**Kick-off: long-range camera drone with vertical take-off**

Survey, inspection and rescue crews work where there is no runway, over areas too large for a multicopter. They need an electric flying-wing drone that takes off and lands vertically and cruises on its wing. We'll build 200 a year and sell through dealers, who must be able to replace a damaged module with hand tools.

**Flight.** Cruise is about 17 m/s, top speed 24 m/s, and one pack should give 75 minutes. Take-off mass is 10 kg at most, and 7.65 kg with one pack and the camera. Payload is 3 kg, camera included. Design for 3.8 g in flight and a 3 g landing, both at 10 kg.

**Supply.** Crews already own 22.2 V, 22 Ah packs of 195 × 76 × 62 mm and 2.0 kg. The lift system is rated at 3,800 W peak.

**Payload.** The camera turret is 88 mm across, reaches 40 mm above its mounting opening and 80 mm below it, weighs 0.85 kg and takes four M3 screws on a 60 mm circle. It needs 80 mm of free height over the ground. A second payload of up to 140 × 85 × 85 mm flies beside it. Crews swap payloads in the field without tools, and the aircraft must then balance without ballast.

**Size and handling.** Span stays under 3 m. Taken apart, everything must lie in a case of 1,150 × 900 mm inside. Someone will pick the aircraft up by one wing, and it must survive that.

**Environment.** IP54. It will stand in full sun, with its upper surface 40 K hotter than the structure inside.

**Making it.** We have an airframe shop with sheet, machining, forming, printing and bonding work. Outside firms supply mouldings, castings, composites, springs, finishing and circuit boards.

The designer's answer:

**What 10 kg asks of the rotors**

Hover needs 98 N, or 24.5 N from each of four rotors. Through a 305 mm disc that is 287 W of ideal power. At a figure of merit of 0.64 it becomes 450 W, or 0.45 N m at 9,500 rpm. The chosen 620 rpm/V motors give 0.65 N m at their peak, about 1.4 times hover thrust. Four at 950 W make the 3,800 W.

Tilting the lift rotors for cruise would save a motor. But a 12 × 4.5 inch propeller at 11,500 rpm has a pitch speed of only 0.114 × 11,500 / 60 = 22 m/s, below top speed. A separate 15 × 10 inch pusher reaches 0.254 × 7,000 / 60 = 30 m/s. It costs the mass of one more motor, with its propeller, controller and pod.

The rotors stand 354 mm from the centreline, on two booms. The front ones are 360 mm ahead of the boom's middle and clear the leading edge by about 10 mm. A 13 inch propeller, 12.7 mm larger in radius, could strike it as thrust bends its blades up.

**Where the wing comes apart**

Span is 2,690 mm. A joint at the body's side, 205 mm out, would leave wings about 1,280 mm long with their spars, too long for the case. The joint therefore meets the leading edge at 516 mm, outside the booms. The body is then 1,031 mm wide and each wing about 1,006 mm long.

At 3.8 g about 97 N acts outside the joint, 390 mm out along the spar: 38 N m. The 16 × 14 mm carbon tube has a section modulus of 166 mm³ and takes 229 MPa. Running the spars on to the centreline would put them through the battery's front corners. Instead, each enters a blind socket. A bent aluminium strap, 30 × 2 mm, carries the moment into the plywood main frame. At its bend, 157 mm further in, that moment is 97 × 0.547 = 53 N m, or 53,000 / 300 = 177 MPa, against a yield of about 275. Its 24° bend also leaves 53 × sin 24° = 22 N m of twist for the boom rib and skins, whose stress has to be worked out.

The 8 mm rear spar floats fore and aft in its socket, so the two spars can't bind. A key locates the wing's root and a barbed tongue clicks behind a thumb button. Lifting 10 kg by one wing puts about 10 MPa into the tongue.

**A thin shell that stays flat in the sun**

An ASA skin held fully while 40 K hotter takes 2,100 × 0.00009 × 40 = 7.6 MPa. A plain 1 mm skin over 100 mm bays buckles at about 0.8 MPa. We use 0.4 mm formed faces, 0.5 on the hatch, on ribbed polyurethane foam. With 12.9 mm clear between upper ribs, a face holds 7.5 MPa along them even with hinged edges, but only about a quarter of that across them. Lower faces, shaded and in tension in flight, get 28.9 mm and hold 1.5 MPa.

Laminates would be lighter and stiffer, but seven skins an aircraft means 1,400 lay-ups and cures a year. Forming is quick and repeatable; we pay for it in mass. The foam moulds ask for 0.5° of draft on ribs and 3° on most grooves. The grooves open downward, so cores drop over spars and harness.

**Elevons**

Each elevon has about 0.0128 m². Full dynamic pressure at 24 m/s gives 4.5 N at about 20 mm, or 0.09 N m. The servo in the tip cap is rated at 0.25 N m and turns the elevon directly on its hinge line, with no outside pushrod.

**Arms and legs**

Arms are 25 mm square aluminium tube with 1 mm walls. A 3 g landing puts 74 N on each foot and about 24 MPa into the tube at its outer screw. Fixed legs would add about 4 × 0.2 × 0.03 × 1.1 × 177 = 4.7 N of drag in cruise, against some 7 N for the whole aircraft. So each leg folds round its boom.

A geared motor drives a 24:1 worm, with a lead angle of 4.6° that should hold without power. It gives about 0.4 N m at the leg. Lowered 100°, the leg leans on the motor pod, which takes the upright load. Drift at half the upright force leaves 5.6 N m for the wheel: 580 N on a tooth, about 300 MPa in the 7 mm wide 7075 wheel.

**Payload and balance**

Two nylon boxes hang on the bay's longerons by their lips, with spring catches and blind-mate plugs. Both come from one injection mould, with 1° of draft and 1.2 mm walls; the camera's opening is routed afterwards. The battery rides ahead of them on a tray driven by an M4 screw, 22 mm forward and 12 mm aft. That moves the centre of mass by 2 × 34 / 10 = 6.8 mm, enough to offset about 0.66 kg moved from one box to the other. The drive gives 40 N; the pack weighs 20 N.

The camera's computer stands over the turret's plate on four 25 mm posts, and its top is 89 mm up in a box of 110. On the rear box's floor it would leave 81 mm of height, too little for a second payload of 85. Its place in front costs 0.11 × 103 / 2 = 5.7 mm of the tray's aft travel.

**How the pieces are made**

Ribs, pods, legs and tray are sintered nylon. At 200 to 800 a year their sockets, bosses and curved edges need no tools. Frames and decks are laser-cut plywood with locating tabs. Propeller hardware is turned, and the pusher controller's heat sink milled. Motors, controllers, propellers, carbon tube, turret, radio and autopilot are bought.

**Leads, rain and the pack's current**

Hover takes about 88 A, and all five motors at their peak 213 A. The pack's connector is rated 150 A steady and 300 A peak. Leads run through the pylons into the booms and along grooves in the wing cores; wings, tip caps, arms, pusher pod and payload boxes have blind-mate plugs. The pack's leads loop forward to follow the tray. Foam gaskets seal hatch, wing roots and panels. Hoses drain the hatch latches and a spout drains each wing lock. Two hoses link the pitot tube to its sensor.

**Assembly and repair**

Belly cores go into the lower skin, then frames, avionics, tray, wing roots and harness. The full-depth cores drop over these, and the upper skin closes the body. Arms, pusher pod, belly panels and tip caps are screwed on afterwards and come off the same way. A coding pin lets each arm fit only its own station. Wings, boxes, pack and hatch need no tools.

**Check against the brief**

- Span under 3 m: met, 2,690 mm.
- Case: met in plan. The body with its arms is 1,031 × 781 mm with propellers turned spanwise; each wing is 1,006 × 554 mm.
- 7.65 kg with pack and camera: missed. The estimate is 8.9 kg with cables and adhesive. The airframe must lose 1.25 kg, most of it outside the skins, which weigh only about 1.8 m² × 0.43 kg/m² = 0.8 kg. What laminate skins and thinner sintered parts can save has to be worked out, at the cost of more lay-ups.
- 3 kg payload within 10 kg: missed. About 2 kg remains, camera included. That cut would leave 10 − 6.8 = 3.2 kg.
- Lift rating of 3,800 W: met by the motors' ratings. It draws 171 A, and the buyer must tell us whether the owned packs can give that.
- Cruise and top speed: to be tested. Flutter is roughly estimated at 35 m/s and needs a ground vibration test first, as thin faces leave the wing soft in torsion.
- 75 minutes: to be tested. At 10 A in cruise, (22 × 0.85 − 2.9) / 10 gives 95 minutes after two minutes of hover.
- 3.8 g: to be tested by proof load, especially the main frame and the belly under the pack.
- 3 g landing: to be tested by drop. Two feet that land first could take double, about 600 MPa in the worm wheel's teeth, while 7075-T6 yields at about 500. The wheel must be wider or its teeth coarser.
- Lifting by one wing: to be tested.
- Owned pack and turret: met in size. The tray's pocket is 201 × 79 mm; the turret's opening is 90.5 mm, with four screws on a 60 mm circle.
- Second payload: met. The rear box is free for it, with about 164 × 95 × 100 mm beside the payload board and four threaded bosses in its floor.
- Height under the camera: met, 91 mm at its lowest tilt.
- Payload swaps without tools: met. Balance without ballast: missed for some swaps, otherwise to be tested; the tray can't offset more than about 0.66 kg moved between the boxes, and the second payload may weigh 3 − 0.85 = 2.15 kg. With the camera kept in front and that payload 51 mm behind the bay's middle, the tray needs about 2.15 × 51 / 2 = 55 mm of travel, and so a longer nose, whose shape and effect on trim have to be worked out.
- Sun: to be tested. Heat alone may reach 7.6 MPa and flight at 3.8 g adds to it, so the bonds must clamp the face's edges, and the rib pitch has to be checked for both together. The hatch's ribs leave 14 mm, and its face holds 7,850 × (0.5 / 14)² = 10 MPa if flat; with 20.9 mm it would hold only 7,850 × (0.5 / 20.9)² = 4.5 MPa. A wing left upside down in the sun will dimple, unless its lower face gets the 16 mm rib pitch too.
- IP54: missed at the leg motors, otherwise to be tested. The hatch gasket may be squeezed only 0.1 mm between latches, so the hatch needs a stiffer rim or more latches. The leg motors sit in arms that are open below, and still need a seal.
- Module repair with hand tools: met for arms, pusher, panels and tips.
- 200 a year: not shown. The processes suit it, but the shop's hours for forming, printing and bonding have to be added up.

One risk remains at landing. An upright pusher blade clears the ground by only about 6 mm, so an index sensor parks it level before the legs come down.

The changes asked for above aren't in the model below yet. Its release must wait for them, above all for the lighter airframe and the tray's travel.

design.py (build123d, millimetres) builds the pieces and their assembly, and ends with product, the parts list, where each made piece names the folder of its shop programs. Its other words: bodies: what moves as one, the first standing still; joins: how the copies of a body hold; joints: a tree, each at 0 in the pose drawn; stops: copies that meet at the end of a range; couples: gears, screws, belts and cables; springs: their two ends; cables: drawn only; order: each copy with the way it comes from, and how far; show: about six seconds of the product at work; yearly: how many are made in a year; spec: the ratings, loads, sizes and flows of such a product; drives: what moves each axis; tools: tool points with their payload; balances: it walks, flies, swims or balances. Part 1 of 5:

FILE: design.py
"""Flying-wing VTOL camera drone. x runs along the span (port is +x), y aft, z up; it hovers with its legs stowed."""

import functools
import math
from bisect import bisect

from build123d import *


# ---- Wing and body ----
HALF_SPAN = 1345
SWEEP = 25  # leading edge
APEX_Y = -347  # where the swept leading edges would meet
TAIL_X, NOTCH_X, ROOT_X, BEND_X, CAP_X = 83, 170, 370, 978, 1316  # corners of the trailing edge; start of the tip cap
TAIL = [(TAIL_X, 317, 234), (NOTCH_X, 208, 240), (ROOT_X, 211, 240), (BEND_X, 350, 260), (HALF_SPAN, 446, 221)]  # x, y, z
TAIL_BULGE, TAIL_SAG = 15, 7
# x, height of the leading edge, thickness over chord, camber
WING = [(ROOT_X, 255, 0.11, 0.2), (BEND_X, 259, 0.11, 0.17), (CAP_X, 214, 0.09, 0), (HALF_SPAN, 210, 0.09, 0)]
REFLEX = 0.75  # share of the chord at which the camber turns; with the washout, the wing trims at cruise with neutral elevons
# x, y and height of the leading edge, share of the belly, share of the back
BODY = [(0, -312, 219, 1, 1), (50, -308, 222, 1, 0.93), (105, -295, 229, 1, 0.7), (140, -281, 235, 0.56, 0.44), (175, -264, 241, 0.13, 0.22),
        (210, -247, 246, 0.01, 0.09), (260, -224, 251, 0, 0.02), (320, -197, 254, 0, 0), (ROOT_X, APEX_Y + ROOT_X * math.tan(math.radians(SWEEP)), 255, 0, 0)]
BELLY_Z, BELLY_FRONT, BELLY_REAR = 172, -120, 95  # the flat round the payload bay
CROWN_Y, CROWN_Z = -50, 340
LAND = Pos(261, -5, 229.4) * Rot(-1, -3.5, 0)  # a flat in the lower skin for each belly panel; z points in
LAND_SIZE, LAND_FADE, LAND_MIDDLE, LAND_NORMAL = (112, 138), (26, 40), tuple(LAND.position), tuple(LAND.z_axis.direction)
SKIN = 0.4
TAIL_T = 0.85  # half thickness of the section at its tail, before the two faces close on each other
BOND = 0.15  # glue line
FIT = SKIN + BOND  # ribs and frames lie this far inside the outer surface
JOINT_X, JOINT_ANGLE, JOINT_GAP = 516, 24, 1.2  # the wing joint meets the leading edge here and lies square to the spars
JOINT_Y = APEX_Y + JOINT_X * math.tan(math.radians(SWEEP))
JOINT = Pos(JOINT_X, JOINT_Y, 0) * Rot(0, 0, JOINT_ANGLE)  # x out along the spars, y aft along the joint
UPPER, LOWER = 1, -1
HOVER = Pos(0, 0, -4)


def straight(rows, column, x):
    i = min(max(bisect([r[0] for r in rows], x) - 1, 0), len(rows) - 2)
    a, b = rows[i], rows[i + 1]
    return a[column] + (b[column] - a[column]) * (x - a[0]) / (b[0] - a[0])


def faired(rows, column, x):
    """A curve through the rows that starts level and never overshoots them."""
    rates = [(b[column] - a[column]) / (b[0] - a[0]) for a, b in zip(rows, rows[1:])]
    slopes = [0, *(2 * p * q / (p + q) if p * q > 0 else 0 for p, q in zip(rates, rates[1:])), rates[-1]]
    i = min(max(bisect([r[0] for r in rows], x) - 1, 0), len(rows) - 2)
    step = rows[i + 1][0] - rows[i][0]
    t = (x - rows[i][0]) / step
    return (1 - t) ** 2 * ((1 + 2 * t) * rows[i][column] + t * step * slopes[i]) + t * t * ((3 - 2 * t) * rows[i + 1][column] + (t - 1) * step * slopes[i + 1])


@functools.cache
def chord_line(x):
    """y and z of the leading edge, then of the trailing edge."""
    x = abs(x)
    nose = (faired(BODY, 1, x), faired(BODY, 2, x)) if x < ROOT_X else (APEX_Y + x * math.tan(math.radians(SWEEP)), straight(WING, 1, x))
    bow = 1 - (x / TAIL_X) ** 2
    tail = (TAIL[0][1] + TAIL_BULGE * bow, TAIL[0][2] - TAIL_SAG * bow) if x < TAIL_X else (straight(TAIL, 1, x), straight(TAIL, 2, x))
    return *nose, *tail


def naca(t):
    """Half thickness of a NACA four-digit section of unit chord and thickness."""
    return 5 * (0.2969 * math.sqrt(t) - 0.126 * t - 0.3516 * t ** 2 + 0.2843 * t ** 3 - 0.1036 * t ** 4)


def flattened(x, y, z):
    """The height z of the lower surface, blended into the panel's flat."""
    (x0, y0, z0), normal, share = LAND_MIDDLE, LAND_NORMAL, 1
    for off, size, fade in zip((x - x0, y - y0), LAND_SIZE, LAND_FADE):
        share *= (1 + math.cos(math.pi * min(max((abs(off) - size / 2) / fade, 0), 1))) / 2
    return z + share * (z0 - (normal[0] * (x - x0) + normal[1] * (y - y0)) / normal[2] - z)


def contour(x, t, side):
    """y and z of the outer surface at the share t of the chord: a reflexed aerofoil, blended into belly and back."""
    x = abs(x)
    y0, z0, y1, z1 = chord_line(x)
    y, edge, z0 = y0 + (y1 - y0) * t, side * (TAIL_T - (TAIL_T - SKIN - BOND / 3) * t ** 24), z0 + side * BOND / 3
    thickness, camber = (straight(WING, k, max(x, ROOT_X)) for k in (2, 3))
    z = z0 + (z1 + edge - z0) * t + (y1 - y0) * (camber * t * (1 - t) * (REFLEX - t) + side * thickness * naca(t))
    if x >= ROOT_X:
        return y, z
    if side == LOWER:
        fore = min(max((BELLY_FRONT - y) / (BELLY_FRONT - y0), 0), 1) if y0 < BELLY_FRONT else 0
        aft = max((y - BELLY_REAR) / (y1 - BELLY_REAR), 0)
        keel = BELLY_Z + (z0 - BELLY_Z) * (1 - math.sqrt(1 - fore ** 2) + fore ** 2) / 2 + (z1 + edge - BELLY_Z) * aft ** 1.5
        return y, flattened(x, y, z + faired(BODY, 3, x) * (keel - z))
    fore, aft = min(max((CROWN_Y - y) / (CROWN_Y - y0), 0), 1), max((y - CROWN_Y) / (y1 - CROWN_Y), 0)
    crown = CROWN_Z - (CROWN_Z - z0) * (1 - (1 - fore ** 2) ** 0.7) - (CROWN_Z - z1 - edge) * aft ** 2 * (1.9 - 0.9 * aft)
    return y, z + faired(BODY, 4, x) * (crown - z)


def surface(x, y, side, depth=0.0):
    """Height of the upper or lower surface, or of the face that lies depth inside it."""
    def outer(x, y):
        y0, _, y1, _ = chord_line(x)
        return contour(x, min(max((y - y0) / (y1 - y0), 0), 1), side)[1]
    return outer(x, y) - side * depth * math.hypot(1, outer(x + 0.5, y) - outer(x - 0.5, y), outer(x, y + 0.5) - outer(x, y - 0.5))


def on_skin(x, y, side):
    """A place on the outer surface, z pointing out."""
    slope_x, slope_y = surface(x + 0.5, y, side) - surface(x - 0.5, y, side), surface(x, y + 0.5, side) - surface(x, y - 0.5, side)
    return Plane((x, y, surface(x, y, side)), x_dir=(1, 0, slope_x), z_dir=(-side * slope_x, -side * slope_y, side)).location


def midway(x, y):
    return Vector(x, y, (surface(x, y, UPPER) + surface(x, y, LOWER)) / 2)


def profile(x, side, depth=0.0, steps=28):
    """Points on one side of the section at x, from nose to tail, depth inside the outer surface."""
    points = []
    for k in range(steps + 1):
        t = (1 - math.cos(math.pi * k / steps)) / 2
        before, here, after = (Vector(x, *contour(x, min(max(t + d, 0), 1), side)) for d in (-1e-4, 0, 1e-4))
        inward = Vector(0, 1, 0) if k == 0 else Vector(0, 0, -side) if k == steps else (after - before).cross(Vector(side, 0, 0)).normalized()
        spanwise = Vector(0, *contour(x + 0.5, t, side)) - Vector(0, *contour(x - 0.5, t, side))
        points.append(here + inward * depth * (1 if k == steps else math.hypot(1, spanwise.dot(inward))))
    return points


def curve(points):
    return Edge.make_spline(points, parameters=list(range(len(points))))


BAYS = (25, TAIL_X, NOTCH_X, 205, 317, 343, ROOT_X, 680, BEND_X)  # the skin is lofted bay by bay


def spanwise_loft(section, x0, x1):
    """One solid through section(x), creased where the trailing edge has a corner."""
    corners = [x0, *sorted(s * c for c in BAYS for s in (-1, 1) if x0 < s * c < x1), x1]
    faces = []
    for a, b in zip(corners, corners[1:]):
        count = 4 if a >= ROOT_X or b <= -ROOT_X else max(round((b - a) / 11), 4)
        bay = Solid.make_loft([section(a + (b - a) * k / count) for k in range(count + 1)])
        creases = [x for x in (a, b) if x0 < x < x1]
        faces += [f for f in bay.faces() if not any(all(abs(v.X - x) < 1e-3 for v in f.vertices()) for x in creases)]
    return Solid(Shell(faces)).fix()


@functools.cache
def layer(side, x0, x1, outer=0.0, inner=SKIN):
    """The skin on one side between x0 and x1, or a layer that follows it between two depths."""
    def section(x):
        a, b = (curve(profile(x, side, d) if outer == 0 else profile(x, side, d)[2:-3]) for d in (outer, inner))
        return Wire([a, Edge.make_line(a @ 1, b @ 1), b, Edge.make_line(b @ 0, a @ 0)])
    return spanwise_loft(section, x0, x1)


@functools.cache
def room(x0, x1, depth=FIT, short=3):
    """All that lies more than depth inside the outer surface; short is the number of profile points left off at the thin trailing edge."""
    def section(x):
        top, bottom = (profile(x, side, depth)[:-short if depth > 0 else None] for side in (UPPER, LOWER))
        round_nose = curve([*top[:0:-1], (top[0] + bottom[0]) / 2, *bottom[1:]])
        return Wire([round_nose, Edge.make_line(bottom[-1], top[-1])])
    return spanwise_loft(section, x0, x1)


# ---- Features that many pieces share ----
LOW, HIGH = (Align.CENTER, Align.CENTER, Align.MIN), (Align.CENTER, Align.CENTER, Align.MAX)
HERE, FLIP, ALONG_X, ALONG_Y = Location(), Rot(180, 0, 0), Rot(0, 90, 0), Rot(-90, 0, 0)
CUT, KEEP = Mode.SUBTRACT, Mode.INTERSECT
TALL = (150, 360)  # clears the body above and below
LEAD_IN = 0.4
M3_CLEAR, M4_CLEAR = 3.4, 4.5
INSERT_LENGTH = {3: 4, 4: 6}


def pm(half):
    return -half, half


def aim(point, way):
    return Plane(point, z_dir=way).location


def other_side(place):
    """The same place on the starboard side."""
    (x, y, z), (rx, ry, rz) = place.position, place.orientation
    return Location((-x, y, z), (rx, -ry, -rz))


def both(*places):
    return [*places, *map(other_side, places)]


def block(x, y, z, mode=Mode.ADD, at=HERE):
    with Locations(at * Pos(min(x), min(y), min(z))):
        Box(*(abs(b - a) for a, b in (x, y, z)), align=Align.MIN, mode=mode)


def bosses(d, z, *places, mode=Mode.ADD):
    with Locations(*(p * Pos(0, 0, z[0]) for p in places or [HERE])):
        Cylinder(d / 2, z[1] - z[0], align=LOW, mode=mode)


def holes(d, z, *places):
    bosses(d, z, *places, mode=CUT)


def sinks(d, depth, *places):
    """90 degree countersinks, d across at each place."""
    with Locations(*places):
        Cone(d / 2 - depth, d / 2, depth, align=HIGH, mode=CUT)


def seats(d, depth, *places):
    """Bores with a lead-in."""
    holes(d, (-depth, 0.5), *places)
    sinks(d + 2 * LEAD_IN, LEAD_IN, *places)


def insert_holes(thread, *places, deeper=2.5):
    holes(thread + 1, (-INSERT_LENGTH[thread] - deeper, 3), *places)


def plug_seat(place, width, inward):
    """A connector's pocket, from its face at place. It bottoms on a shoulder at each end, and its leads pass between them."""
    block((-inward * 3, inward * PLUG_L), pm(width / 2 + 0.1), pm(PLUG_H / 2 + 0.1), CUT, place)
    block((0, inward * (PLUG_L + 4)), pm(width / 2 - 1.5), pm(PLUG_H / 2 + 0.1), CUT, place)


def prism(face, z, mode=Mode.ADD):
    extrude(Pos(0, 0, z[0]) * face, z[1] - z[0], dir=(0, 0, 1), mode=mode)


def side_prism(corners, x, mode=Mode.ADD):
    """A polygon of (y, z) corners, drawn out along x."""
    extrude(Face(Wire.make_polygon([(x[0], y, z) for y, z in corners])), x[1] - x[0], dir=(1, 0, 0), mode=mode)


def outline(corners, radius=0.0):
    with BuildSketch() as sketch:
        add(Face(Wire.make_polygon(corners)))
        if radius:
            fillet(sketch.vertices(), radius)
    return sketch.sketch


def window(x, y, radius):
    return outline([(x[0], y[0]), (x[1], y[0]), (x[1], y[1]), (x[0], y[1])], radius)


def turned(*corners):
    """A solid of revolution about z from (r, z) corners."""
    revolve(Face(Wire.make_polygon([(r, 0, z) for r, z in corners])), Axis.Z)


def mirrored(part):
    with BuildPart() as piece:
        add(part)
        mirror(about=Plane.YZ, mode=Mode.REPLACE)
    return piece.part


# ---- Wing joint: places along the joint (y of JOINT) and heights ----
MAIN_SPAR, REAR_SPAR = JOINT * Pos(0, 75, 261) * ALONG_X, JOINT * Pos(0, 235, 249) * ALONG_X
MAIN_D, REAR_D, TUBE_WALL = 16, 8, 1
MAIN_REACH, REAR_REACH = 160, 72  # into the body
REAR_SOCKET = (10, 12)  # high and wide: the rear spar floats fore and aft in it
SPAR_NOSE, SPAR_PLUG = 6, 8  # a cone on each spar finds its socket
KEY, PLUG = JOINT * Pos(0, 38, 259), JOINT * Pos(0, 115, 257)
KEY_SIZE = (12, 10, 8)
PLUG_W, PLUG_H, PLUG_L = 20, 8, 12  # six-pole blind-mate connector
ROOT_RIB, RIB_FACE, OVERTRAVEL = 3.5, 0.7, 0.5  # a 2 mm foam strip lies between the ribs; the wing goes a little further in to let its lock click
STRAP_BEND = Pos(349, -117.25, 259)  # a bent strap carries the wing's moment from both ends of the main socket into the main frame
STRAP_T, STRAP_H, STRAP_TIP, STRAP_R, STRAP_LAP, STRAP_POCKET, STRAP_BOLTS = 2, 30, 18, 6, 162, 14, (-27, -142)
STRAP_TANGENT = (STRAP_R + STRAP_T) * math.tan(math.radians(JOINT_ANGLE / 2))
STRAP_X, STRAP_Y, STRAP_Z = (JOINT.inverse() * STRAP_BEND).position
STRAP_REACH = -STRAP_X - STRAP_TANGENT - 3
SPAR_STRAP = STRAP_BEND * Pos(-STRAP_TANGENT, 0, 0) * ALONG_Y
SPAR_WEB = (STRAP_Y + STRAP_T + BOND, STRAP_Y + STRAP_T + BOND + 1.5)  # steadies the strap between the skins
LOCK = JOINT * Pos(-16, 160, 257)  # a push button; z = 0 is the underside of the wing's tongue
LOCK_W, LOCK_X, LOCK_FOOT, LOCK_HOOK, LOCK_TRAVEL = 20, (-14, 10), -12, 2, 3.3
TONGUE_W, TONGUE_H, BARB, BARB_ANGLE, LOCK_SPRING = 14, 4, 2.5, 20, 12
BARB_TIP = LOCK_HOOK - 1.1 - (BARB + 0.3) / math.tan(math.radians(BARB_ANGLE))
LOCK_PIN, LOCK_SEAT = LOCK * Pos(-10.7, 0, 1) * ALONG_Y, LOCK * Pos(5.3, 0, LOCK_FOOT - LOCK_TRAVEL)  # the spring stands under the bar
LOCK_DRAIN, SPOUT_D, SPOUT_BORE = LOCK * Pos(-6, 0, LOCK_FOOT - LOCK_TRAVEL), 7, 4  # rain that passes the button runs out through the lower skin
BOARD, MAIN_FRAME = 2, 4
MAIN_END = (MAIN_SPAR * Pos(0, 0, (BEND_X - 4 - MAIN_SPAR.position.X) / math.cos(math.radians(JOINT_ANGLE)))).position
OUTER_SPAR_ENDS = midway(BEND_X + 3, 196), midway(CAP_X - 8, 311)
OUTER_SPAR = aim(OUTER_SPAR_ENDS[0], OUTER_SPAR_ENDS[1] - OUTER_SPAR_ENDS[0])
OUTER_SPAR_L = round((OUTER_SPAR_ENDS[1] - OUTER_SPAR_ENDS[0]).length)
BEND_LEAD, REAR_END = midway(BEND_X, 224), 238  # where the wing's leads pass the bend; how far the rear spar runs into the wing
NOSE_RODS = [[midway(x, chord_line(x)[0] + back) - (0, 0, 0.1) for x, back in ends] for ends in (((JOINT_X + 3.5, 2.8), (BEND_X - 3, 2.8)), ((BEND_X + 3, 2.3), (CAP_X - 6, 2.3)))]  # both skins are bonded to them
NOSE_ROD_D = (4, 3)
COMPASS, COMPASS_SIZE = JOINT * Pos(230, 101, 258) * Rot(0, -90, 0), (16, 16, 5)  # out in the port wing, 300 from the nearest motor lead

# ---- Elevon and tip cap ----
ELEVON_X, ELEVON_GAP, COVE = 1012, 1.5, 3.3
HINGE_ENDS = midway(ELEVON_X, 334), midway(CAP_X, 384)
HINGE_WAY = (HINGE_ENDS[1] - HINGE_ENDS[0]).normalized()
TIP_NOSE, TIP_TAIL = Vector(CAP_X, *chord_line(CAP_X)[:2]), Vector(CAP_X, *chord_line(CAP_X)[2:])
TIP_UP = HINGE_WAY.cross(TIP_TAIL - TIP_NOSE).normalized()
TIP = Plane(TIP_NOSE, x_dir=(TIP_TAIL - TIP_NOSE).cross(TIP_UP), z_dir=TIP_UP).location  # x outward, y along the chord
HINGE = Plane(HINGE_ENDS[1], x_dir=HINGE_WAY, z_dir=TIP_UP).location
HINGE_L = (HINGE_ENDS[1] - HINGE_ENDS[0]).length
HINGE_PIN = HINGE * Pos(-HINGE_L - 8, 0, 0) * ALONG_X
CAP_W, CAP_SETBACK, CAP_CHORD = HALF_SPAN - CAP_X, 14, 166
CAP_SCREWS = [Pos(CAP_W - 4, y, 0) * ALONG_X for y in (35, 94)]
CAP_GRIP = CAP_W - 4
LAMP = Pos(CAP_W - 7.5, 63, 0) * ALONG_X
SERVO = HINGE * Pos(2, 0, 0)
SERVO_L, SERVO_H, SERVO_T, SPLINE_D, SPLINE_L = 23.5, 17, 8, 4, 7
HORN_D, HORN_X, HORN_L, HORN_W, HORN_T = 7, (-7, -2), 16, 4, 2
TIP_PLUG = Location((TIP * Pos(0, 64)).position, HINGE.orientation)  # mates as the cap slides onto the hinge line
TIP_LEAD, OUTER_LEAD = TIP_PLUG * Pos(-22, 0), midway(1250, 316)  # the wing's leads run straight from the bend to these
SKIN_END = {UPPER: CAP_X - 0.3, LOWER: CAP_X - 1.3}

# ---- Booms; in ARM, y runs out along the arm and z = 0 is the tube's axis ----
BOOM_X, BOOM_Z, REAR_ROTOR_Y = 354, 210, 340
FRONT_ROTOR_Y = REAR_ROTOR_Y + 20  # the front blades stay 10 ahead of the leading edge, however they bend
ARMS = [Pos(x, 0, BOOM_Z) * Rot(0, 0, turn) for x in (BOOM_X, -BOOM_X) for turn in (180, 0)]  # port front, port rear, starboard front, starboard rear
TUBE, TUBE_START, TUBE_END = 25, 0.75, 283
SPIGOT, SPIGOT_L = TUBE - 2 * TUBE_WALL - 0.3, 50
NOTCH_W, NOTCH_L, SHAFT_W, SHAFT_L = 17, 22, 13, 38  # cable way from the pylon
ARM_SCREW_Y = (105, 135)
ARM_SCREWS = [Pos(0, y, TUBE / 2 - TUBE_WALL) * FLIP for y in ARM_SCREW_Y]
ARM_INSERTS = [Pos(BOOM_X, s * y, math.ceil(surface(BOOM_X, s * y, LOWER, FIT) + 0.8)) * FLIP for s in (-1, 1) for y in ARM_SCREW_Y]
PYLON_NOSE, PYLON_SEAM, PYLON_TAIL, PYLON_W = -152, -NOTCH_L, 150, 22
PYLON_VENT = Pos(0, -92, 23) * ALONG_X
HYBRID_W, MATE_GAP, BULKHEAD_L = 18, 0.3, 13  # power and signal connector of an arm or the pusher pod
ARM_PLUG = Pos(0, SPIGOT_L, 0) * Rot(0, 0, 90)
BULKHEAD_SCREW = Pos(0, SPIGOT_L + 7, TUBE / 2 - 0.1)  # a grub screw stands in the tube's wall
CODE, CODE_L, CODE_DEPTH = 8, 14, 6  # each arm has its coding pin in another corner, and each spigot one hole for it
CODE_CORNERS = [(1, 1), (1, -1), (-1, 1), (-1, -1)]
CODES = [Pos(CODE * x, SPIGOT_L + 1, CODE * z) * Rot(90, 0, 0) for x, z in CODE_CORNERS]
ESC_Y, ESC_SIZE, ESC_Z = 146, (19, 52, 7), TUBE_WALL - TUBE / 2 + 0.05  # its plate lies on the tube's floor, in thermal grease
BULLET_D, BULLET_L, BULLET_Y, BULLET_PITCH = 5, 18, 202, 5.5
POD_TOP, POD_BOTTOM, POD_ROOT, POD_CHIN = 19.5, -18.5, 260, 284.5
POD_SCREWS = [Pos(x, 271, 15.2) for x in pm(8.2)]
ROTOR_TILT = 2  # all four rotors lean aft; the rear blades pass 10 over the trailing edge
HUB_Z, MOTOR_D, MOTOR_H, MOTOR_PCD, MOTOR_PLATE = 41, 41, 34.5, 25, 1.5
CONE_H, ADAPTER_D, ADAPTER_H, HUB_H, WASHER_H, NUT_H = 6, 17, 8, 8, 1.5, 13.5
HUB_RISE = MOTOR_H + CONE_H + ADAPTER_H
REAR_MOTOR, FRONT_MOTOR = (Pos(0, y, HUB_Z) * Rot(tilt, 0, 0) * Pos(0, 0, -HUB_RISE - HUB_H / 2) for y, tilt in ((REAR_ROTOR_Y, -ROTOR_TILT), (FRONT_ROTOR_Y, ROTOR_TILT)))
MOTORS = [arm * motor for arm, motor in zip(ARMS, (FRONT_MOTOR, REAR_MOTOR) * 2)]
MOTOR_HOLES = [Rot(0, 0, 45 + 90 * k) * Pos(MOTOR_PCD / 2, 0, 0) for k in range(4)]
MOTOR_GRIP = 4
PROP_ANGLES, PUSHER_ANGLE = (170, -25, 95, -42), 91.5
LIFT_PROP, PUSHER_PROP = (305, 114), (381, 254)  # diameter and pitch: 12 x 4.5 and 15 x 10 inch
RING_D, RING_H = 10, 3

MODULE, WHEEL_TEETH, WORM_D, WHEEL_W, WHEEL_FLAT, BACKLASH = 0.8, 24, 10, 7, 5.8, 0.08  # the teeth hold a 3 g landing with drift
LEAD = math.pi * MODULE
HELIX = math.degrees(math.atan(MODULE / WORM_D))
WHEEL_TIP = MODULE * (WHEEL_TEETH / 2 + 1)
PIVOT_Y, PIVOT_Z, PIVOT_D = 297, -11, 4
WORM_Z = PIVOT_Z + (WORM_D + MODULE * WHEEL_TEETH) / 2
PIVOT, PIVOT_HOLE = Pos(0, PIVOT_Y, PIVOT_Z) * ALONG_X, PIVOT_D + 0.03
DRIVE_PIN, DRIVE_PIN_D = Pos(0, -6), 3  # through wheel and leg, beside the pivot
LEG_TIP, LEG_TOP, LEG_SWING, TONGUE, BUSH_D, BUSH_L = 95, 0.5, 100, 18, 6, 4
LEG_STOP = PIVOT_Y + (PIVOT_Z - POD_BOTTOM) * math.tan(math.radians(LEG_SWING / 2))  # the lowered leg leans on the pod here
GEAR_MOTOR, GEAR_MOTOR_L = Pos(0, TUBE_END - 2, WORM_Z) * ALONG_Y, 33  # its front face; its length with the encoder
GEAR_SCREWS = [Pos(x, 0, 2) for x in pm(4.5)]
GEAR_PIN = GEAR_MOTOR * Pos(0, -3.5, -GEAR_MOTOR_L - 1.3) * ALONG_X
WORM_START, WORM_COLLAR, WORM_L, FLANGE_D, FLANGE_T = 4.4, 7, 17, 8, 1
CRADLE_START, CRADLE_END, NECK_Y, NECK_Z = 262, 308, 270, -8  # tube and cradle are notched from NECK_Y on for the leg's neck
WORM_BUSHES = [GEAR_MOTOR * Pos(0, 0, WORM_START - 0.1) * FLIP, GEAR_MOTOR * Pos(0, 0, WORM_START + WORM_L + 0.1)]  # their flanges' faces
PHASE_WAY = (9.1, (-0.2, 3.1))  # x and heights of the lift motor's leads beside the worm

# ---- Pusher; in PUSHER, z runs aft along the shaft from the motor's base and y points down ----
PUSHER_TILT, PUSHER_D, PUSHER_H, PUSHER_HUB, PUSHER_PLATE = 7, 46, 43, 12, 2.5
PUSHER_CONE, PUSHER_ADAPTER = 4, 5
PUSHER_RISE = PUSHER_H + PUSHER_CONE + PUSHER_ADAPTER
PUSHER = Pos(0, 350, 193) * Rot(-90 - PUSHER_TILT, 0, 0) * Pos(0, 0, -PUSHER_RISE - PUSHER_HUB / 2)
PLATE_R = 25.5
PLATE_CORNERS = [(PLATE_R - 1, -23), (PLATE_R, -9), (PLATE_R, 5), (11, 20.5)]
PLATE_SCREWS = [Pos(x, -19, -PUSHER_PLATE - 0.1) for x in pm(20.5)]
SINK, SINK_W, SINK_L, SINK_BASE, FIN_H, FIN_T, FIN_GAP = Pos(0, 249, 188), 46, 38, 2, 4, 1.5, 2.5
SINK_HOLES = [(x, y) for x in pm(19) for y in pm(14)]
TAIL_INSERTS = [Pos(x, SINK.position.Y + y, math.ceil(surface(x, SINK.position.Y + y + 3, LOWER, FIT) + 0.2)) * FLIP for x, y in SINK_HOLES]
TAIL_WINDOW = [(-14.5, 233), (14.5, 233), (14.5, 280), (25.5, 280), (25.5, 319), (-25.5, 319), (-25.5, 280), (-14.5, 280)]
WELL_RIM = 1.8  # the walls of the motor's well are bonded to the skin beside and behind the window
PUSHER_ESC = (26, 30, 10)
POD_PLUG = SINK * Pos(0, 0, PUSHER_ESC[2] + 10 + PLUG_L + MATE_GAP) * Rot(0, 0, 90) * ALONG_X  # 10 over the controller, for its leads

# ---- Payload bay and frames ----
BOX_W, BOX_L, BOX_H, BOX_WALL, BOX_FLOOR, BOX_PLAY, BOX_DRAFT, LIP_W, LIP_T, BOSS_H = 200, 102, 110, 1.2, 1.5, 0.7, 1, 4, 1.5, 7
BOX_TAPER = BOX_H * math.tan(math.radians(BOX_DRAFT))  # the boxes narrow toward the belly
BAY_Y = -14
BAY_X, BAY_FRONT, BAY_REAR = BOX_W / 2 + BOX_PLAY, BAY_Y - BOX_L - 2 * BOX_PLAY, BAY_Y + BOX_L + 2 * BOX_PLAY
BOXES = [Pos(0, BAY_Y + s * (BOX_L + BOX_PLAY) / 2, BELLY_Z) for s in (-1, 1)]
RAIL_Z = BELLY_Z + BOX_H - LIP_T  # the boxes' lips rest here
CATCH_W, CATCH_L, CATCH_T, CATCH_Y, CATCH_BARB = 18, 34, 4.2, -30, 1.5
BOX_KEY_Y, BOX_KEY_W, BOX_KEY_H = 36, 8, 5  # tabs on the longerons pass notches in the lips: a box that is turned round stands on them
GRIP_Y, GRIP_Z, GRIP_D = 22, 88, 20  # a finger lifts the box by this hole while the thumb holds the catch aside
SEAL_Z, SEAL_SQUEEZE = (2, 8), 1.1
CATCHES = [box * Pos(s * (BOX_W / 2 + LIP_W), CATCH_Y, BOX_H) * Rot(0, 0, 90 - 90 * s) for box in BOXES for s in (1, -1)]
BOX_PLUG = Pos(-BAY_X - BOARD - BOND - PLUG_H / 2, 0, BOX_H - LIP_T - PLUG_L)
DRAINS = [Pos(x, y) for x in pm(87) for y in (-125, 101)]
FRAME_X = BOOM_X - 6 - BOND
AFT_Y, AFT_X, DECK_Z, DECK_X = 215, 125, 208, 92
DECK_CORNER = 15  # the deck's rear corners are cut off, clear of the tail core
BAY_TABS, DECK_TABS, TAB = (195, 255), (-50, 50), 16
PACK_PLUG, PACK_PLUG_SIZE, PACK_POLES = Pos(124, BAY_FRONT, 262), (30, 14, 22), 7.5

# ---- Camera ----
TURRET = BOXES[0] * Rot(0, 0, -15)
TURRET_D, TURRET_TOP, TILT_Z, HEAD_W, HEAD_L, HEAD_BOTTOM = 88, 40, -37, 60, 52, -80
LENSES = [(0, -26, 47), (-14, -60, 21), (5.5, -59, 14), (21, -59, 15)]  # x, z, diameter
TURRET_SCREWS = [Rot(0, 0, 45 + 90 * k) * Pos(30, 0, TURRET_TOP + BOARD) for k in range(4)]
DAMPER_D, DAMPER_H, STUD_L = 8, 8, 5
DAMPERS = [Pos(x, y, TURRET_TOP - DAMPER_H) for x in pm(54) for y in pm(30)]
ID_BOARD, ID_SIZE, ID_HOLES = Pos(-80, 0, BOSS_H), (26, 36), [Pos(0, y) for y in pm(14)]
ID_SOCKETS = {"bay": (-8.5, 0), "payload": (8.5, 0)}
COMPUTER, BOX_FEET = (90, 60, 22), [Pos(d.position.X, d.position.Y) for d in DAMPERS]

# ---- Battery and its balancing tray ----
PACK, PACK_SIZE = Pos(0, -177, 198.5), (195, 76, 62)
TRAY_WALL, TRAY_H, TRAY_TRAVEL, PACK_PLAY = 1.6, 12, (-22, 12), (3, 1.5)  # packs vary and swell; the straps hold them
GUIDE_X, GUIDE_Z, GUIDE_D, SLEEVE_Y, POST = 55, 190.5, 5, (-198, -150), 6
GUIDE_Y = (SLEEVE_Y[0] + TRAY_TRAVEL[0], SLEEVE_Y[1] + TRAY_TRAVEL[1])  # the posts' faces are the stops
FORMER_X = 115  # a former through the front posts carries the pack out to the belly's sides
STRINGER_X, STRINGER_T, STRINGER_Z = 17, 2, (186, 179)  # two stringers hold the skin between the base's rails
HEEL_W, HEEL_T, HEEL_Z = 40, 2.5, 184  # each rail ends in a heel on the main frame
TRAY_MOTOR, TRAY_NUT_Y, SCREW_L, SCREW_PITCH = Pos(0, -158, 187) * Rot(90, 0, 0), -181, 52, 0.7
TIE_X, TIE_W = 78, 16
PACK_TAP, PACK_TAP_PITCH, PACK_SLACK = PACK * Pos(PACK_SIZE[0] / 2, -12, 17), 12, 20  # the pack's leads leave its end and loop forward, so that they follow the tray

# ---- Hatch ----
HATCH = [(-80, -283), (80, -283), (138, -245), (138, 110), (94, 224), (-94, 224), (-138, 110), (-138, -245)]
HATCH_T = 0.5
HATCH_R, HATCH_GAP, LEDGE, LEDGE_DEPTH, GASKET, RAIL_Y = 40, 0.5, 8, 5.5, 2.5, (-222, 96)
RIM_CHAMFER = 2  # under the front bow, where the steep nose would leave a thin edge
HOOK_Y, HOOK_W, HOOK_L, HOOK_ANGLE = HATCH[0][1] + LEDGE, 28, 8, 55  # a tongue under the front bow holds the hatch's nose
HOOK = Pos(0, HOOK_Y, surface(0, HOOK_Y, UPPER, LEDGE_DEPTH) - 1) * Rot(HOOK_ANGLE, 0, 0)  # the hatch comes off along its y
LATCH_AT = (160, 50)
LATCH = on_skin(*LATCH_AT, UPPER) * Rot(0, 0, 90)  # one on each side; y points to the keeper
LATCHES = both(LATCH)
LATCH_W, LATCH_Y, BOLT_W, BOLT_Z, BOLT_Y, BOLT_TRAVEL, PAD_W, PAD_Y = 20, (-20, 11), 14, (-17, -8), (-13, 39.5), 5, 10, (-4, 6)
SHUTTER_Z, BOLT_RAMP = -SKIN - 0.7, 4  # the bolt's back closes the slot behind its pad
KEEPER_Y = (36, 40)
BOLT_GUIDE_W, BOLT_GUIDE_Y, BOLT_PLAY = 13, (16, 29), 0.25  # a pad under the rail holds the bolt down against the gasket
LATCH_DRAIN = Pos(4.5, LATCH_Y[0] + 3.5, BOLT_Z[0] - 2.2) * FLIP  # what rain gets past runs overboard through a hose
LATCH_OUTLET = Pos(164, 46)
KEEL_X, KEEL_Y, BOW_Y, BOW_X, BOW_Z = 60, (-268, 204), LATCH_AT[1] + 9, 122, 285  # they carry the latches' pull to the hatch's ends
BOLT_SPRING = Pos(0, LATCH_Y[0] + 2, sum(BOLT_Z) / 2) * ALONG_Y
BOLT_SPRING_L = 26

# ---- Panels, antennas and air data ----
PANEL_W, PANEL_T, PANEL_SEAL, PANEL_RIM, EAR_R = 102, 1.2, 0.7, 7, 6
PANEL_WINDOW = [[c + e for e in pm(PANEL_W / 2 - PANEL_RIM)] for c in LAND_MIDDLE[:2]]
PANEL = LAND * Pos(0, 0, -PANEL_SEAL - PANEL_T)  # its outer face
EAR_XY = [(x, y) for x in pm(PANEL_W / 2 - EAR_R) for y in pm(PANEL_W / 2 + 8)]
EARS = [LAND * Pos(x, y, -PANEL_SEAL) * FLIP for x, y in EAR_XY]
RADIO, RADIO_SIZE, RADIO_HOLES = PANEL * Pos(0, 0, PANEL_T), (64, 76, 18), [Pos(x, y) for x in pm(27) for y in pm(33)]
RADIO_POST, RADIO_POST_D = 8, 4.2
RADIO_EAR = (RADIO_POST - PANEL_T, RADIO_POST - PANEL_T + 3)
RANGEFINDER, RANGEFINDER_SIZE, RANGE_EYES = Pos(231, -25, 232), (18, 36, 26), [Pos(0, y) for y in pm(8.5)]
ANTENNA_X, FAIRING_Y, FAIRING_W = 424, (-118, 10), 15
FAIRING_FACE = Pos(ANTENNA_X, -60, 234) * Rot(-2.5, 0, 0)  # its flat underside
FAIRING_SCREWS = [FAIRING_FACE * Pos(0, y, 0) * FLIP for y in (-45, 42)]
FAIRING_GRIPS = (8, 6.5)
FAIRING_INSERTS = [s * Pos(0, 0, -grip) for s, grip in zip(FAIRING_SCREWS, FAIRING_GRIPS)]
BOOM_RIB_Y, OUTRIGGER_Y = (-156, 150), (-ARM_SCREW_Y[1], -32)  # two outriggers of the boom rib hold the fairing
BLADE, BLADE_STUB = FAIRING_FACE * Pos(0, -2, 0), 10
PITOT, PITOT_D, PITOT_L, PITOT_CONE = Pos(0, -312, 219) * Rot(90, 0, 0), 4, 73, 31  # z points forward
PITOT_SCREWS = [Pos(x, 0, 3) for x in pm(8.5)]
PITOT_GRIP, PITOT_TAIL, NOSE_NOTCH = 6.5, 22, ((-13, 13), (-320, -309.5))
PITOT_PORTS = [Pos(0, 0, -PITOT_TAIL) * FLIP, Pos(3.8, 0, 1 - PITOT_TAIL) * Rot(0, 155, 0)]  # total and static pressure
AIRSPEED, AIRSPEED_SIZE = Pos(0, -262, 212), (20, 18, 12)

# ---- Avionics ----
PCB, POWER_BOARD, POWER_SIZE = 1.6, Pos(0, 125, DECK_Z + 6), (176, 62)
BOARD_HOLE, PACK_PAD = 3.2, 4.4
POWER_HOLES = [Pos(x, y) for x in (-84, 0, 84) for y in pm(27)]
BOOM_SOCKETS = {"front arm": (78, -18), "front": (77, -7), "rear": (77, 4), "rear arm": (78, 15), "wing": (70, 25)}
SOCKETS = {"battery +": (30, -21), "battery -": (30, -5), "pusher": (0, 6), "pusher signal": (13, 25), "autopilot": (-30, 22),
           "payload 1": (-12, -26), "payload 2": (-28, -26), "tray": (-44, -26), "radio": (-58, -26),
           **{f"{name} {side}": (s * x, y) for side, s in (("port", 1), ("starboard", -1)) for name, (x, y) in BOOM_SOCKETS.items()}}
AUTOPILOT, AUTOPILOT_SIZE = Pos(0, 186, DECK_Z + DAMPER_H), (96, 50, 22)
AUTOPILOT_FEET = [Pos(x, y) for x in pm(54) for y in pm(15)]
SHELF, SHELF_POSTS = Pos(0, 186, DECK_Z + 35), [Pos(x, y) for x in pm(66) for y in pm(22)]
GNSS_SIZE, GNSS_HOLES = (72, 52, 15), [Pos(x, y) for x in pm(30) for y in pm(20)]
LOOM, LOOM_SLOT = (322, 245), (26, 13)  # where the boom and wing leads pass the rear frame
LOOM_Y, LOOM_PITCH, LOOM_DROP, LOOM_GATHER = 116, 4.6, 2, 150  # behind the frame they run side by side from this x on, in a groove of the rear core

# ---- Foam cores ----
CORE_RIB, CORE_PITCH, CROSS_PITCH, POCKET_R = 3.1, 16, 107, 2  # ribs along the span lie at this pitch under an upper face, and at twice this on a lower one
SHORT_RIB = 6  # depth of every second rib, in the cores that fill the section from face to face
LINING_RIB = {UPPER: 3.5, LOWER: CORE_RIB}  # thickness of the ribs in the cores that line one face
UPPER_CORE, LOWER_CORE, NOSE_CORE, HATCH_CORE = 14, 8, 5, 7  # their depths
UPPER_GRID, LOWER_GRID, NOSE_GRID, HATCH_GRID = (CROSS_PITCH, CORE_PITCH), (50, 2 * CORE_PITCH), (43, 2 * CORE_PITCH), (17.5, 80)  # and their pockets' pitch, along the span and across it
CORE_NOSE, CORE_TAIL, CORE_R = 6.5, 14, 3  # they stop short of the leading and the trailing edge, where the faces are bonded to each other
CORE_PLAY, CORE_DRAFT, GROOVE_DRAFT, GROOVE_DEPTH, DUCT_H = 0.4, 0.5, 3, 50, 3
CORE_X, BAY_CORE_Y = 147, (BAY_FRONT + 3, BAY_REAR - CORE_PLAY)  # outside the hatch's ledge; between spar strap and rear frame
NOSE_CORE_Y, TAIL_CORE_Y = BAY_FRONT - MAIN_FRAME - 6.5, BAY_REAR + BOARD + CORE_PLAY  # ahead of the strap's screws; behind the rear frame
RIB_SLOT, ROOT_GAP = (FRAME_X - CORE_PLAY, BOOM_X + 7), 15.5  # clear of the boom rib's bosses; of the collars and plug seats on both sides of the wing joint
TAIL_SEAM = [(172, TAIL_CORE_Y), (172, 134), (140, 134), (AFT_X + 1, 171)]  # between the tail core and the rear core
TRAY_CORNER_Y = -237  # where the tray, run forward, comes closest to the belly
BRIDGE_X, BRIDGE_Y, BRIDGE_W = 84, -100, 20  # the hatch's core hangs together through a notch in each keel and three in the cross bow


# ================ Skins ================
def beyond_joint(gap):
    """Plan of all that lies outboard of the port wing joint."""
    return JOINT * window((gap, 900), (-400, 700), 0)


def hatch_plan(grow=0.0):
    with BuildSketch() as plan:
        add(outline(HATCH, HATCH_R))
        if grow:
            offset(amount=grow)
    return plan.sketch


def flat(place):
    """A place's position and heading, laid on the floor."""
    way = place.x_axis.direction
    return Pos(place.position.X, place.position.Y) * Rot(0, 0, math.degrees(math.atan2(way.Y, way.X)))


def body_cuts(side):
    """Plans of what is routed out of a body skin."""
    if side == UPPER:
        pad = (LATCH * Pos(0, y) for y in (PAD_Y[0] - BOLT_TRAVEL - 0.8, PAD_Y[1] + 0.4))
        port = [flat(LOCK) * window((LOCK_X[0] - 0.5, LOCK_X[1] + 0.5), pm(LOCK_W / 2 + 0.5), 2.2),
                Pos(0, LATCH_AT[1]) * window(sorted(p.position.X for p in pad), pm(PAD_W / 2 + 0.6), 2.2)]
        middle = [hatch_plan(HATCH_GAP)]
    else:
        port = [window(*PANEL_WINDOW, 5), Pos(BOOM_X, 0) * window(pm(SHAFT_W / 2), pm(SHAFT_L / 2), 3), flat(BLADE) * window(pm(3.5), pm(4), 3)]
        middle = [window(pm(BAY_X - BOX_TAPER), (BAY_FRONT + BOX_TAPER, BAY_REAR - BOX_TAPER), 2.2), outline(TAIL_WINDOW, 3)]
    port.append(beyond_joint(-JOINT_GAP / 2))
    return [*middle, window(*NOSE_NOTCH, 3.2), *port, *(plan.mirror(Plane.YZ) for plan in port)]


def belly_holes():
    """Diameter and places of the holes in the lower body skin."""
    screws = both(*ARM_INSERTS, *(s * Pos(0, 0, -g + 1.5) for s, g in zip(FAIRING_SCREWS, FAIRING_GRIPS))) + TAIL_INSERTS
    return {3: [*DRAINS, *both(flat(LOCK_DRAIN))], 4.5: [*map(flat, screws), *both(LATCH_OUTLET)], 7.5: [flat(p) for p in both(*EARS)]}


def body_skin(side):
    with BuildPart() as piece:
        add(layer(side, -JOINT_X - 10, JOINT_X + 10))
        extrude([Pos(0, 0, TALL[0]) * plan.face() for plan in body_cuts(side)], TALL[1] - TALL[0], dir=(0, 0, 1), mode=CUT)
        if side == LOWER:
            for d, places in belly_holes().items():
                holes(d, TALL, *places)
    return piece.part


def make_upper_body_skin():
    return body_skin(UPPER)


def make_lower_body_skin():
    return body_skin(LOWER)


def wing_cuts():
    """Plans of what is routed off a wing skin: the joint, and the elevon's notch."""
    inner, outer = (end - HINGE.y_axis.direction * COVE for end in (HINGE_ENDS[0] - HINGE_WAY * ELEVON_GAP, HINGE_ENDS[1] + HINGE_WAY * 20))
    x = ELEVON_X - ELEVON_GAP
    corner_y = inner.Y + (outer.Y - inner.Y) * (x - inner.X) / (outer.X - inner.X)
    return [JOINT * window((-300, JOINT_GAP / 2), (-400, 700), 0), outline([(x, corner_y), (outer.X, outer.Y), (outer.X, 480), (x, 480)], 2.2)]


def wing_skin(side):
    with BuildPart() as piece:
        add(layer(side, ROOT_X, SKIN_END[side]))
        for plan in wing_cuts():
            prism(plan, TALL, CUT)
    return piece.part


@functools.cache
def make_port_upper_skin():
    return wing_skin(UPPER)


@functools.cache
def make_port_lower_skin():
    return wing_skin(LOWER)


def make_starboard_upper_skin():
    return mirrored(make_port_upper_skin())


def make_starboard_lower_skin():
    return mirrored(make_port_lower_skin())


# ================ Hatch ================
HATCH_SPAN = pm(max(x for x, _ in HATCH) + LEDGE + 6)


def make_hatch():
    with BuildPart() as piece:
        add(layer(UPPER, *HATCH_SPAN, 0, HATCH_T))
        prism(hatch_plan(), TALL, KEEP)
    return piece.part

@functools.cache
def hatch_frame():
    """The ledge under the hatch's rim, with a rebate for the gasket."""
    rebate = layer(UPPER, HATCH_SPAN[0] + 1, HATCH_SPAN[1] - 1, -1, HATCH_T + GASKET)
    with BuildPart() as step:
        add(rebate)
        prism(hatch_plan(HATCH_GAP), TALL, KEEP)
    with BuildPart() as piece:
        add(layer(UPPER, *HATCH_SPAN, FIT, LEDGE_DEPTH))
        prism(hatch_plan(LEDGE), TALL, KEEP)
        prism(hatch_plan(-LEDGE), TALL, CUT)
        add(step.part, mode=CUT)
    return piece.part


def hatch_frame_part(x, y):
    with BuildPart() as piece:
        add(hatch_frame())
        block(x, (y[0] + BOND / 2, y[1] - BOND / 2), TALL, KEEP)
    return piece.part


def make_front_hatch_bow():
    """With a pad under its middle, for the hatch's tongue; the lower edge of its rim is chamfered."""
    rim = hatch_plan(LEDGE).face().outer_wire()

    def under_rim(edge):
        x, y, z = edge @ 0.5
        return rim.distance_to((x, y, 0)) < 0.01 and z < surface(x, y, UPPER, LEDGE_DEPTH - 1)
    with BuildPart() as pad:
        block(pm(HOOK_W / 2 + 2), (-HOOK_L - 1, 6), (0, 6), at=HOOK)
        block(pm(HOOK_W), (HOOK_Y, 0), TALL, CUT)
        add(room(-30, 30, LEDGE_DEPTH - 1), mode=KEEP)
    with BuildPart() as piece:
        add(hatch_frame_part(HATCH_SPAN, (-300, RAIL_Y[0])))
        chamfer(piece.edges().filter_by(under_rim), RIM_CHAMFER)
        add(pad.part)
    return piece.part


def make_hatch_tongue():
    """A bar that is bonded under the hatch's nose from keel to keel, with a stem down to the tongue."""
    faces, glue = (KEEL_Y[0] + 2, KEEL_Y[0] + 5), HATCH_T + BOND

    def bar(y):
        top = Edge.make_spline([Vector(x, y, surface(x, y, UPPER, glue)) for x in ((KEEL_X - BOND) * k / 10 for k in range(-10, 11))])
        corners = [top @ 1, top @ 1 - (0, 0, 6), top @ 0 - (0, 0, 6), top @ 0]
        return Wire([top, *(Edge.make_line(a, b) for a, b in zip(corners, corners[1:]))])
    tongue = [tuple((HOOK * Pos(0, y, z)).position)[1:] for y, z in ((2, -0.1), (2 - HOOK_L, -0.1), (-HOOK_L, -1.1), (-HOOK_L, -3.1), (3, -3.1))]
    back, front = faces[1] - 0.5, tongue[0][0]
    stem = [(back, surface(KEEL_X, back, UPPER, glue) - 5), *((y, surface(HOOK_W / 2, y, UPPER, glue + 0.05)) for y in (back, front))]
    with BuildPart() as piece:
        add(Solid.make_loft([bar(y) for y in faces], ruled=True))
        side_prism(tongue + stem, pm(HOOK_W / 2))
    return piece.part


def make_rear_hatch_bow():
    return hatch_frame_part(HATCH_SPAN, (RAIL_Y[1], 250))


@functools.cache
def make_port_hatch_rail():
    """With the bolt's guide, which stands between the cheeks of the latch housing."""
    with BuildPart() as piece:
        add(hatch_frame_part((0, HATCH_SPAN[1]), RAIL_Y))
        block(pm(BOLT_GUIDE_W / 2), BOLT_GUIDE_Y, (BOLT_Z[1] + BOLT_PLAY, -4), at=LATCH)
    return piece.part


def make_starboard_hatch_rail():
    return mirrored(make_port_hatch_rail())


def make_hatch_gasket():
    """Silicone foam strip, 5 x 4, squeezed to 2.5."""
    with BuildPart() as piece:
        add(layer(UPPER, *HATCH_SPAN, HATCH_T - 0.001, HATCH_T + GASKET))
        prism(hatch_plan(-1.5), TALL, KEEP)
        prism(hatch_plan(-6.5), TALL, CUT)
    return piece.part


@functools.cache
def make_port_latch_housing():
    """Bonded to the skin, and with its nose under the hatch rail."""
    with BuildPart() as nose:
        block(pm(LATCH_W / 2), (LATCH_Y[1], KEEPER_Y[0] - 3), (BOLT_Z[0] - 2.2, -3))
        add(LATCH.inverse() * layer(UPPER, 100, 200, -1, LEDGE_DEPTH + BOND), mode=CUT)
    with BuildPart() as piece:
        block(pm(LATCH_W / 2), LATCH_Y, (BOLT_Z[0] - 2.2, 2))
        add(nose.part)
        block(pm(BOLT_W / 2 + 0.25), (LATCH_Y[0] + 2, KEEPER_Y[0]), (BOLT_Z[0] - 0.2, 2), CUT)
        bosses(3.4, (0, 5), LATCH_DRAIN)
        holes(2, (-3, 5), LATCH_DRAIN)
        add(LATCH.inverse() * room(100, 200), mode=KEEP)
    return piece.part


@functools.cache
def make_port_keeper():
    """A loop on the hatch and its cross bow; its bar cams the bolt back and drops below it."""
    with BuildPart() as piece:
        block(pm(LATCH_W / 2 + 1), KEEPER_Y, (BOLT_Z[0] - 4, 3))
        block(pm(LATCH_W / 2 + 4), (KEEPER_Y[0], KEEPER_Y[1] + 10), (BOLT_Z[1] + 1.5, 3))
        block(pm(BOLT_W / 2 + 0.4), KEEPER_Y, (BOLT_Z[0] - 0.05, BOLT_Z[1] + 1), CUT)
        block((90, 150), (BOW_Y - BOND, BOW_Y + 20), TALL, CUT, LATCH.inverse())
        add(LATCH.inverse() * room(100, 200, HATCH_T + BOND), mode=KEEP)
    return piece.part


def keel_edges(y):
    """Heights of a hatch keel's upper and lower edge."""
    top = surface(KEEL_X + BOARD, y, UPPER, HATCH_T + BOND)
    return top, top - 5 - 15 * math.sin(math.pi * (y - KEEL_Y[0]) / (KEEL_Y[1] - KEEL_Y[0]))


def keel_slots(y, play):
    for x in pm(KEEL_X + BOARD / 2):
        add(window([x + e for e in pm(BOARD / 2 + play)], (keel_edges(y)[1] - play, TALL[1]), 0), mode=CUT)


def bridge_notch(middle, plan_point):
    """Lets the hatch's core through a flat; plan_point gives x and y of a place along the flat."""
    ends = [middle + e for e in pm(BRIDGE_W / 2 + CORE_PLAY)]
    floor = [(e, surface(*plan_point(e), UPPER, HATCH_T + BOND + HATCH_CORE + CORE_PLAY)) for e in ends]
    add(outline([*floor, *((e, TALL[1]) for e in ends[::-1])], 1), mode=CUT)


def make_hatch_keel():
    stations = [KEEL_Y[0] + (KEEL_Y[1] - KEEL_Y[0]) * k / 40 for k in range(41)]
    with BuildSketch() as sketch:
        with BuildLine():
            top, bottom = (Spline([(y, keel_edges(y)[edge]) for y in stations]) for edge in (0, 1))
            Line(top @ 0, bottom @ 0)
            Line(top @ 1, bottom @ 1)
        make_face()
        bridge_notch(BRIDGE_Y, lambda y: (KEEL_X + BOARD, y))
    return sheet(sketch.sketch)


def make_hatch_cross_bow():
    """Carries both keels to the keepers."""
    with BuildSketch() as sketch:
        with BuildLine():
            left, right = under_skin((BOW_Y, BOW_Y + BOARD), UPPER, -BOW_X, BOW_X, HATCH_T + BOND)
            Polyline(left, (-BOW_X, BOW_Z), (BOW_X, BOW_Z), right)
        make_face()
        keel_slots(BOW_Y + BOARD, 0.15)
        for middle in (-BRIDGE_X, 0, BRIDGE_X):
            bridge_notch(middle, lambda x: (x, BOW_Y + BOARD))
        add(window(pm(40), (BOW_Z + 10, BOW_Z + 24), 6), mode=CUT)
    return sheet(sketch.sketch)


def make_starboard_latch_housing():
    return mirrored(make_port_latch_housing())


def make_starboard_keeper():
    return mirrored(make_port_keeper())


def make_latch_bolt():
    """Slam bolt with a steep ramp and a thumb pad flush in the skin."""
    (tail, tip), (bottom, top) = BOLT_Y, BOLT_Z
    with BuildPart() as piece:
        side_prism([(tail, bottom), (tip, bottom), (tip, bottom + 1), (tip - BOLT_RAMP, top), (LATCH_Y[1], top), (LATCH_Y[1], SHUTTER_Z), (tail, SHUTTER_Z)], pm(BOLT_W / 2))
        prism(window(pm(PAD_W / 2), PAD_Y, 2.2), (SHUTTER_Z, -0.1))
        holes(5, pm(3.5), Pos(0, sum(PAD_Y) / 2, 0.6) * ALONG_X)
        holes(5, (0, BOLT_SPRING_L), BOLT_SPRING)
    return piece.part


def tube(d, wall, length):
    with BuildPart() as piece:
        Cylinder(d / 2, length, align=LOW)
        Cylinder(d / 2 - wall, length, align=LOW, mode=CUT)
    return piece.part


BOLT_COIL, LOCK_COIL = (4.5, 0.5), (6, 0.6)  # outside and wire diameters


def make_latch_spring():
    return tube(*BOLT_COIL, BOLT_SPRING_L)


# ================ Frames ================
def under_skin(faces, side, x0, x1, depth):
    """The edge of a frame that stands across the body between two values of y, in its own plane."""
    corners = [x0, *sorted(s * c for c in (TAIL_X, NOTCH_X) for s in (-1, 1) if x0 < s * c < x1), x1]
    height = lambda x: side * min(side * surface(x, face, side, depth) for face in faces)
    for a, b in zip(corners, corners[1:]):
        count = max(round((b - a) / 6), 2)
        Spline([(x, height(x)) for x in (a + (b - a) * k / count for k in range(count + 1))])
    return (x0, height(x0)), (x1, height(x1))


def frame_outline(faces, steps, floor=FIT + 0.04):
    """steps: (x0, x1, depth) along the top, from starboard to port; floor: the depth along the bottom."""
    with BuildSketch() as sketch:
        with BuildLine():
            tops = [under_skin(faces, UPPER, *step) for step in steps]
            bottom = under_skin(faces, LOWER, steps[0][0], steps[-1][1], floor)
            for a, b in [(bottom[0], tops[0][0]), (bottom[1], tops[-1][1]), *((p[1], q[0]) for p, q in zip(tops, tops[1:]))]:
                Line(a, b)
        make_face()
    return sketch.sketch


def bay_frame(faces, windows):
    """A frame from boom to boom, lower under the hatch's core, with slots for the longerons and the hatch's keels."""
    ledge = HATCH_SPAN[1] - 4
    with BuildSketch() as sketch:
        add(frame_outline(faces, [(-FRAME_X, -ledge, FIT), (-ledge, ledge, HATCH_T + BOND + HATCH_CORE + 1), (ledge, FRAME_X, FIT)], FIT + 0.12))
        keel_slots(faces[0], 2)
        slot = max(BOARD + 0.2, 0.75 * (faces[1] - faces[0]))
        with Locations(*((x, z) for x in pm(BAY_X - 0.1 + slot / 2) for z in BAY_TABS)):
            Rectangle(slot, TAB + 0.2, mode=CUT)
        for x, z in windows:
            add(window(x, z, min(5, (z[1] - z[0]) / 2 - 1)), mode=CUT)
    return sketch.sketch


def sheet(sketch, thickness=BOARD):
    with BuildPart() as piece:
        extrude(sketch, thickness, dir=(0, 0, 1))
    return piece.part


def paired(*windows):
    return [*windows, *(((-x[1], -x[0]), z) for x, z in windows)]


def make_main_frame():
    """The cross beam that carries the wings' bending through the body, from one spar strap to the other; the tray's motor draws out through its foot."""
    windows = paired(((14, 88), (190, 286)), ((152, 180), (240, 268))) + [((-134, -110), (205, 268))]
    with BuildSketch() as sketch:
        add(bay_frame((BAY_FRONT - MAIN_FRAME, BAY_FRONT), windows))
        with Locations((0, TRAY_MOTOR.position.Z)):
            RectangleRounded(14, 12, 1, mode=CUT)
        with Locations((PACK_PLUG.position.X, PACK_PLUG.position.Z)):
            Rectangle(PACK_PLUG_SIZE[0] + 0.2, PACK_PLUG_SIZE[1] + 0.2, mode=CUT)
        with Locations(*((s * (SPAR_STRAP.position.X + x), STRAP_Z) for x in STRAP_BOLTS for s in (-1, 1))):
            Circle(M3_CLEAR / 2, mode=CUT)
    return sheet(sketch.sketch, MAIN_FRAME)


def make_rear_frame():
    """Takes over half of each boom's load: outboard of the hatch it has only round holes and the loom's slot, and chords of 8."""
    loom = [tuple(c + e for e in pm(s / 2)) for c, s in zip(LOOM, LOOM_SLOT)]
    windows = paired(((8, 88), (220, 280)), ((108, 134), (215, 264)), loom)
    with BuildSketch() as sketch:
        add(bay_frame((BAY_REAR, BAY_REAR + BOARD), windows))
        for x, d in ((165, 24), (205, 14), (240, 10), (275, 10)):
            with Locations(*((s * x, midway(x, BAY_REAR).Z) for s in (-1, 1))):
                Circle(d / 2, mode=CUT)
        with Locations(*((x, DECK_Z - BOARD / 2) for x in DECK_TABS)):
            Rectangle(TAB + 0.2, BOARD + 0.2, mode=CUT)
    return sheet(sketch.sketch)


def make_aft_frame():
    with BuildSketch() as sketch:
        ledge = HATCH[4][0] + LEDGE + 4
        add(frame_outline((AFT_Y, AFT_Y + BOARD), [(-AFT_X, -ledge, FIT), (-ledge, ledge, LEDGE_DEPTH + BOND), (ledge, AFT_X, FIT)]))
        for x, z in [*paired(((24, 92), (217, 244))), (pm(16), (217, 248))]:
            add(window(x, z, 6), mode=CUT)
        with Locations(*((x, DECK_Z - BOARD / 2) for x in DECK_TABS)):
            Rectangle(TAB + 0.2, BOARD + 0.2, mode=CUT)
    return sheet(sketch.sketch)


def make_longeron():
    """Side wall of the bay; x of the flat runs aft."""
    with BuildSketch() as sketch:
        add(window((BAY_FRONT, BAY_REAR), (BELLY_Z + SKIN + 0.1, RAIL_Z), 0))
        for z in BAY_TABS:
            add(window((BAY_FRONT - MAIN_FRAME, BAY_REAR + BOARD), (z - TAB / 2, z + TAB / 2), 0))
        for box in BOXES:
            with Locations((box.position.Y, BELLY_Z + 36)):
                RectangleRounded(84, 48, 8, mode=CUT)
            with Locations((box.position.Y + GRIP_Y, BELLY_Z + GRIP_Z)):
                Circle(GRIP_D / 2, mode=CUT)
            with Locations((box.position.Y + BOX_KEY_Y, RAIL_Z)):
                RectangleRounded(BOX_KEY_W, 2 * BOX_KEY_H, 2)
    return sheet(sketch.sketch)


def make_avionics_deck():
    posts = [POWER_BOARD * p for p in POWER_HOLES] + [AUTOPILOT * p for p in AUTOPILOT_FEET] + [SHELF * p for p in SHELF_POSTS]
    with BuildSketch() as sketch:
        add(outline(symmetric([(DECK_X, BAY_REAR + BOARD), (DECK_X, AFT_Y - DECK_CORNER), (DECK_X - DECK_CORNER, AFT_Y)])))
        with Locations(*((x, y) for x in DECK_TABS for y in (BAY_REAR + BOARD / 2, AFT_Y + BOARD / 2))):
            Rectangle(TAB, BOARD)
        with Locations(*map(flat, posts)):
            Circle(M3_CLEAR / 2, mode=CUT)
        with Locations(*((x, POWER_BOARD.position.Y) for x in pm(42)), (0, AUTOPILOT.position.Y)):
            RectangleRounded(64, 36, 8, mode=CUT)
    return sheet(sketch.sketch)


def make_antenna_shelf():
    with BuildSketch() as sketch:
        RectangleRounded(144, 55, 5)
        with Locations(*SHELF_POSTS, *GNSS_HOLES):
            Circle(M3_CLEAR / 2, mode=CUT)
        RectangleRounded(44, 28, 6, mode=CUT)
    return sheet(sketch.sketch)


# ================ Wing roots ================
def socket_d(spar):
    return spar + 2 * TUBE_WALL


def joint_loop(y0, y1, depth):
    """The wing's section at the joint between y0 and y1, depth inside the outer surface."""
    stations = [y0 + (y1 - y0) * (k / 20) ** 1.5 for k in range(21)]
    places = [(JOINT * Pos(0, y)).position for y in stations]
    top, bottom = (Edge.make_spline([Vector(y, surface(p.X, p.Y, side, depth)) for y, p in zip(stations, places)]) for side in (UPPER, LOWER))
    return Wire([top, Edge.make_line(top @ 1, bottom @ 1), bottom, Edge.make_line(bottom @ 0, top @ 0)])


def root_web(face, inward):
    """A closed web along the joint, pocketed from behind but for its flanges and where key, spars and lock bear; built in the joint's own axes."""
    block((face, face + inward * ROOT_RIB), (-5, 322), TALL)
    for pocket in ((10, 29), (88, 146), (174, 226), (244, 290)):
        extrude(Plane.YZ.offset(face + inward * 1.2) * Face(joint_loop(*pocket, FIT + 2)), ROOT_RIB, dir=(inward, 0, 0), mode=CUT)


def in_joint(place):
    return JOINT.inverse() * place
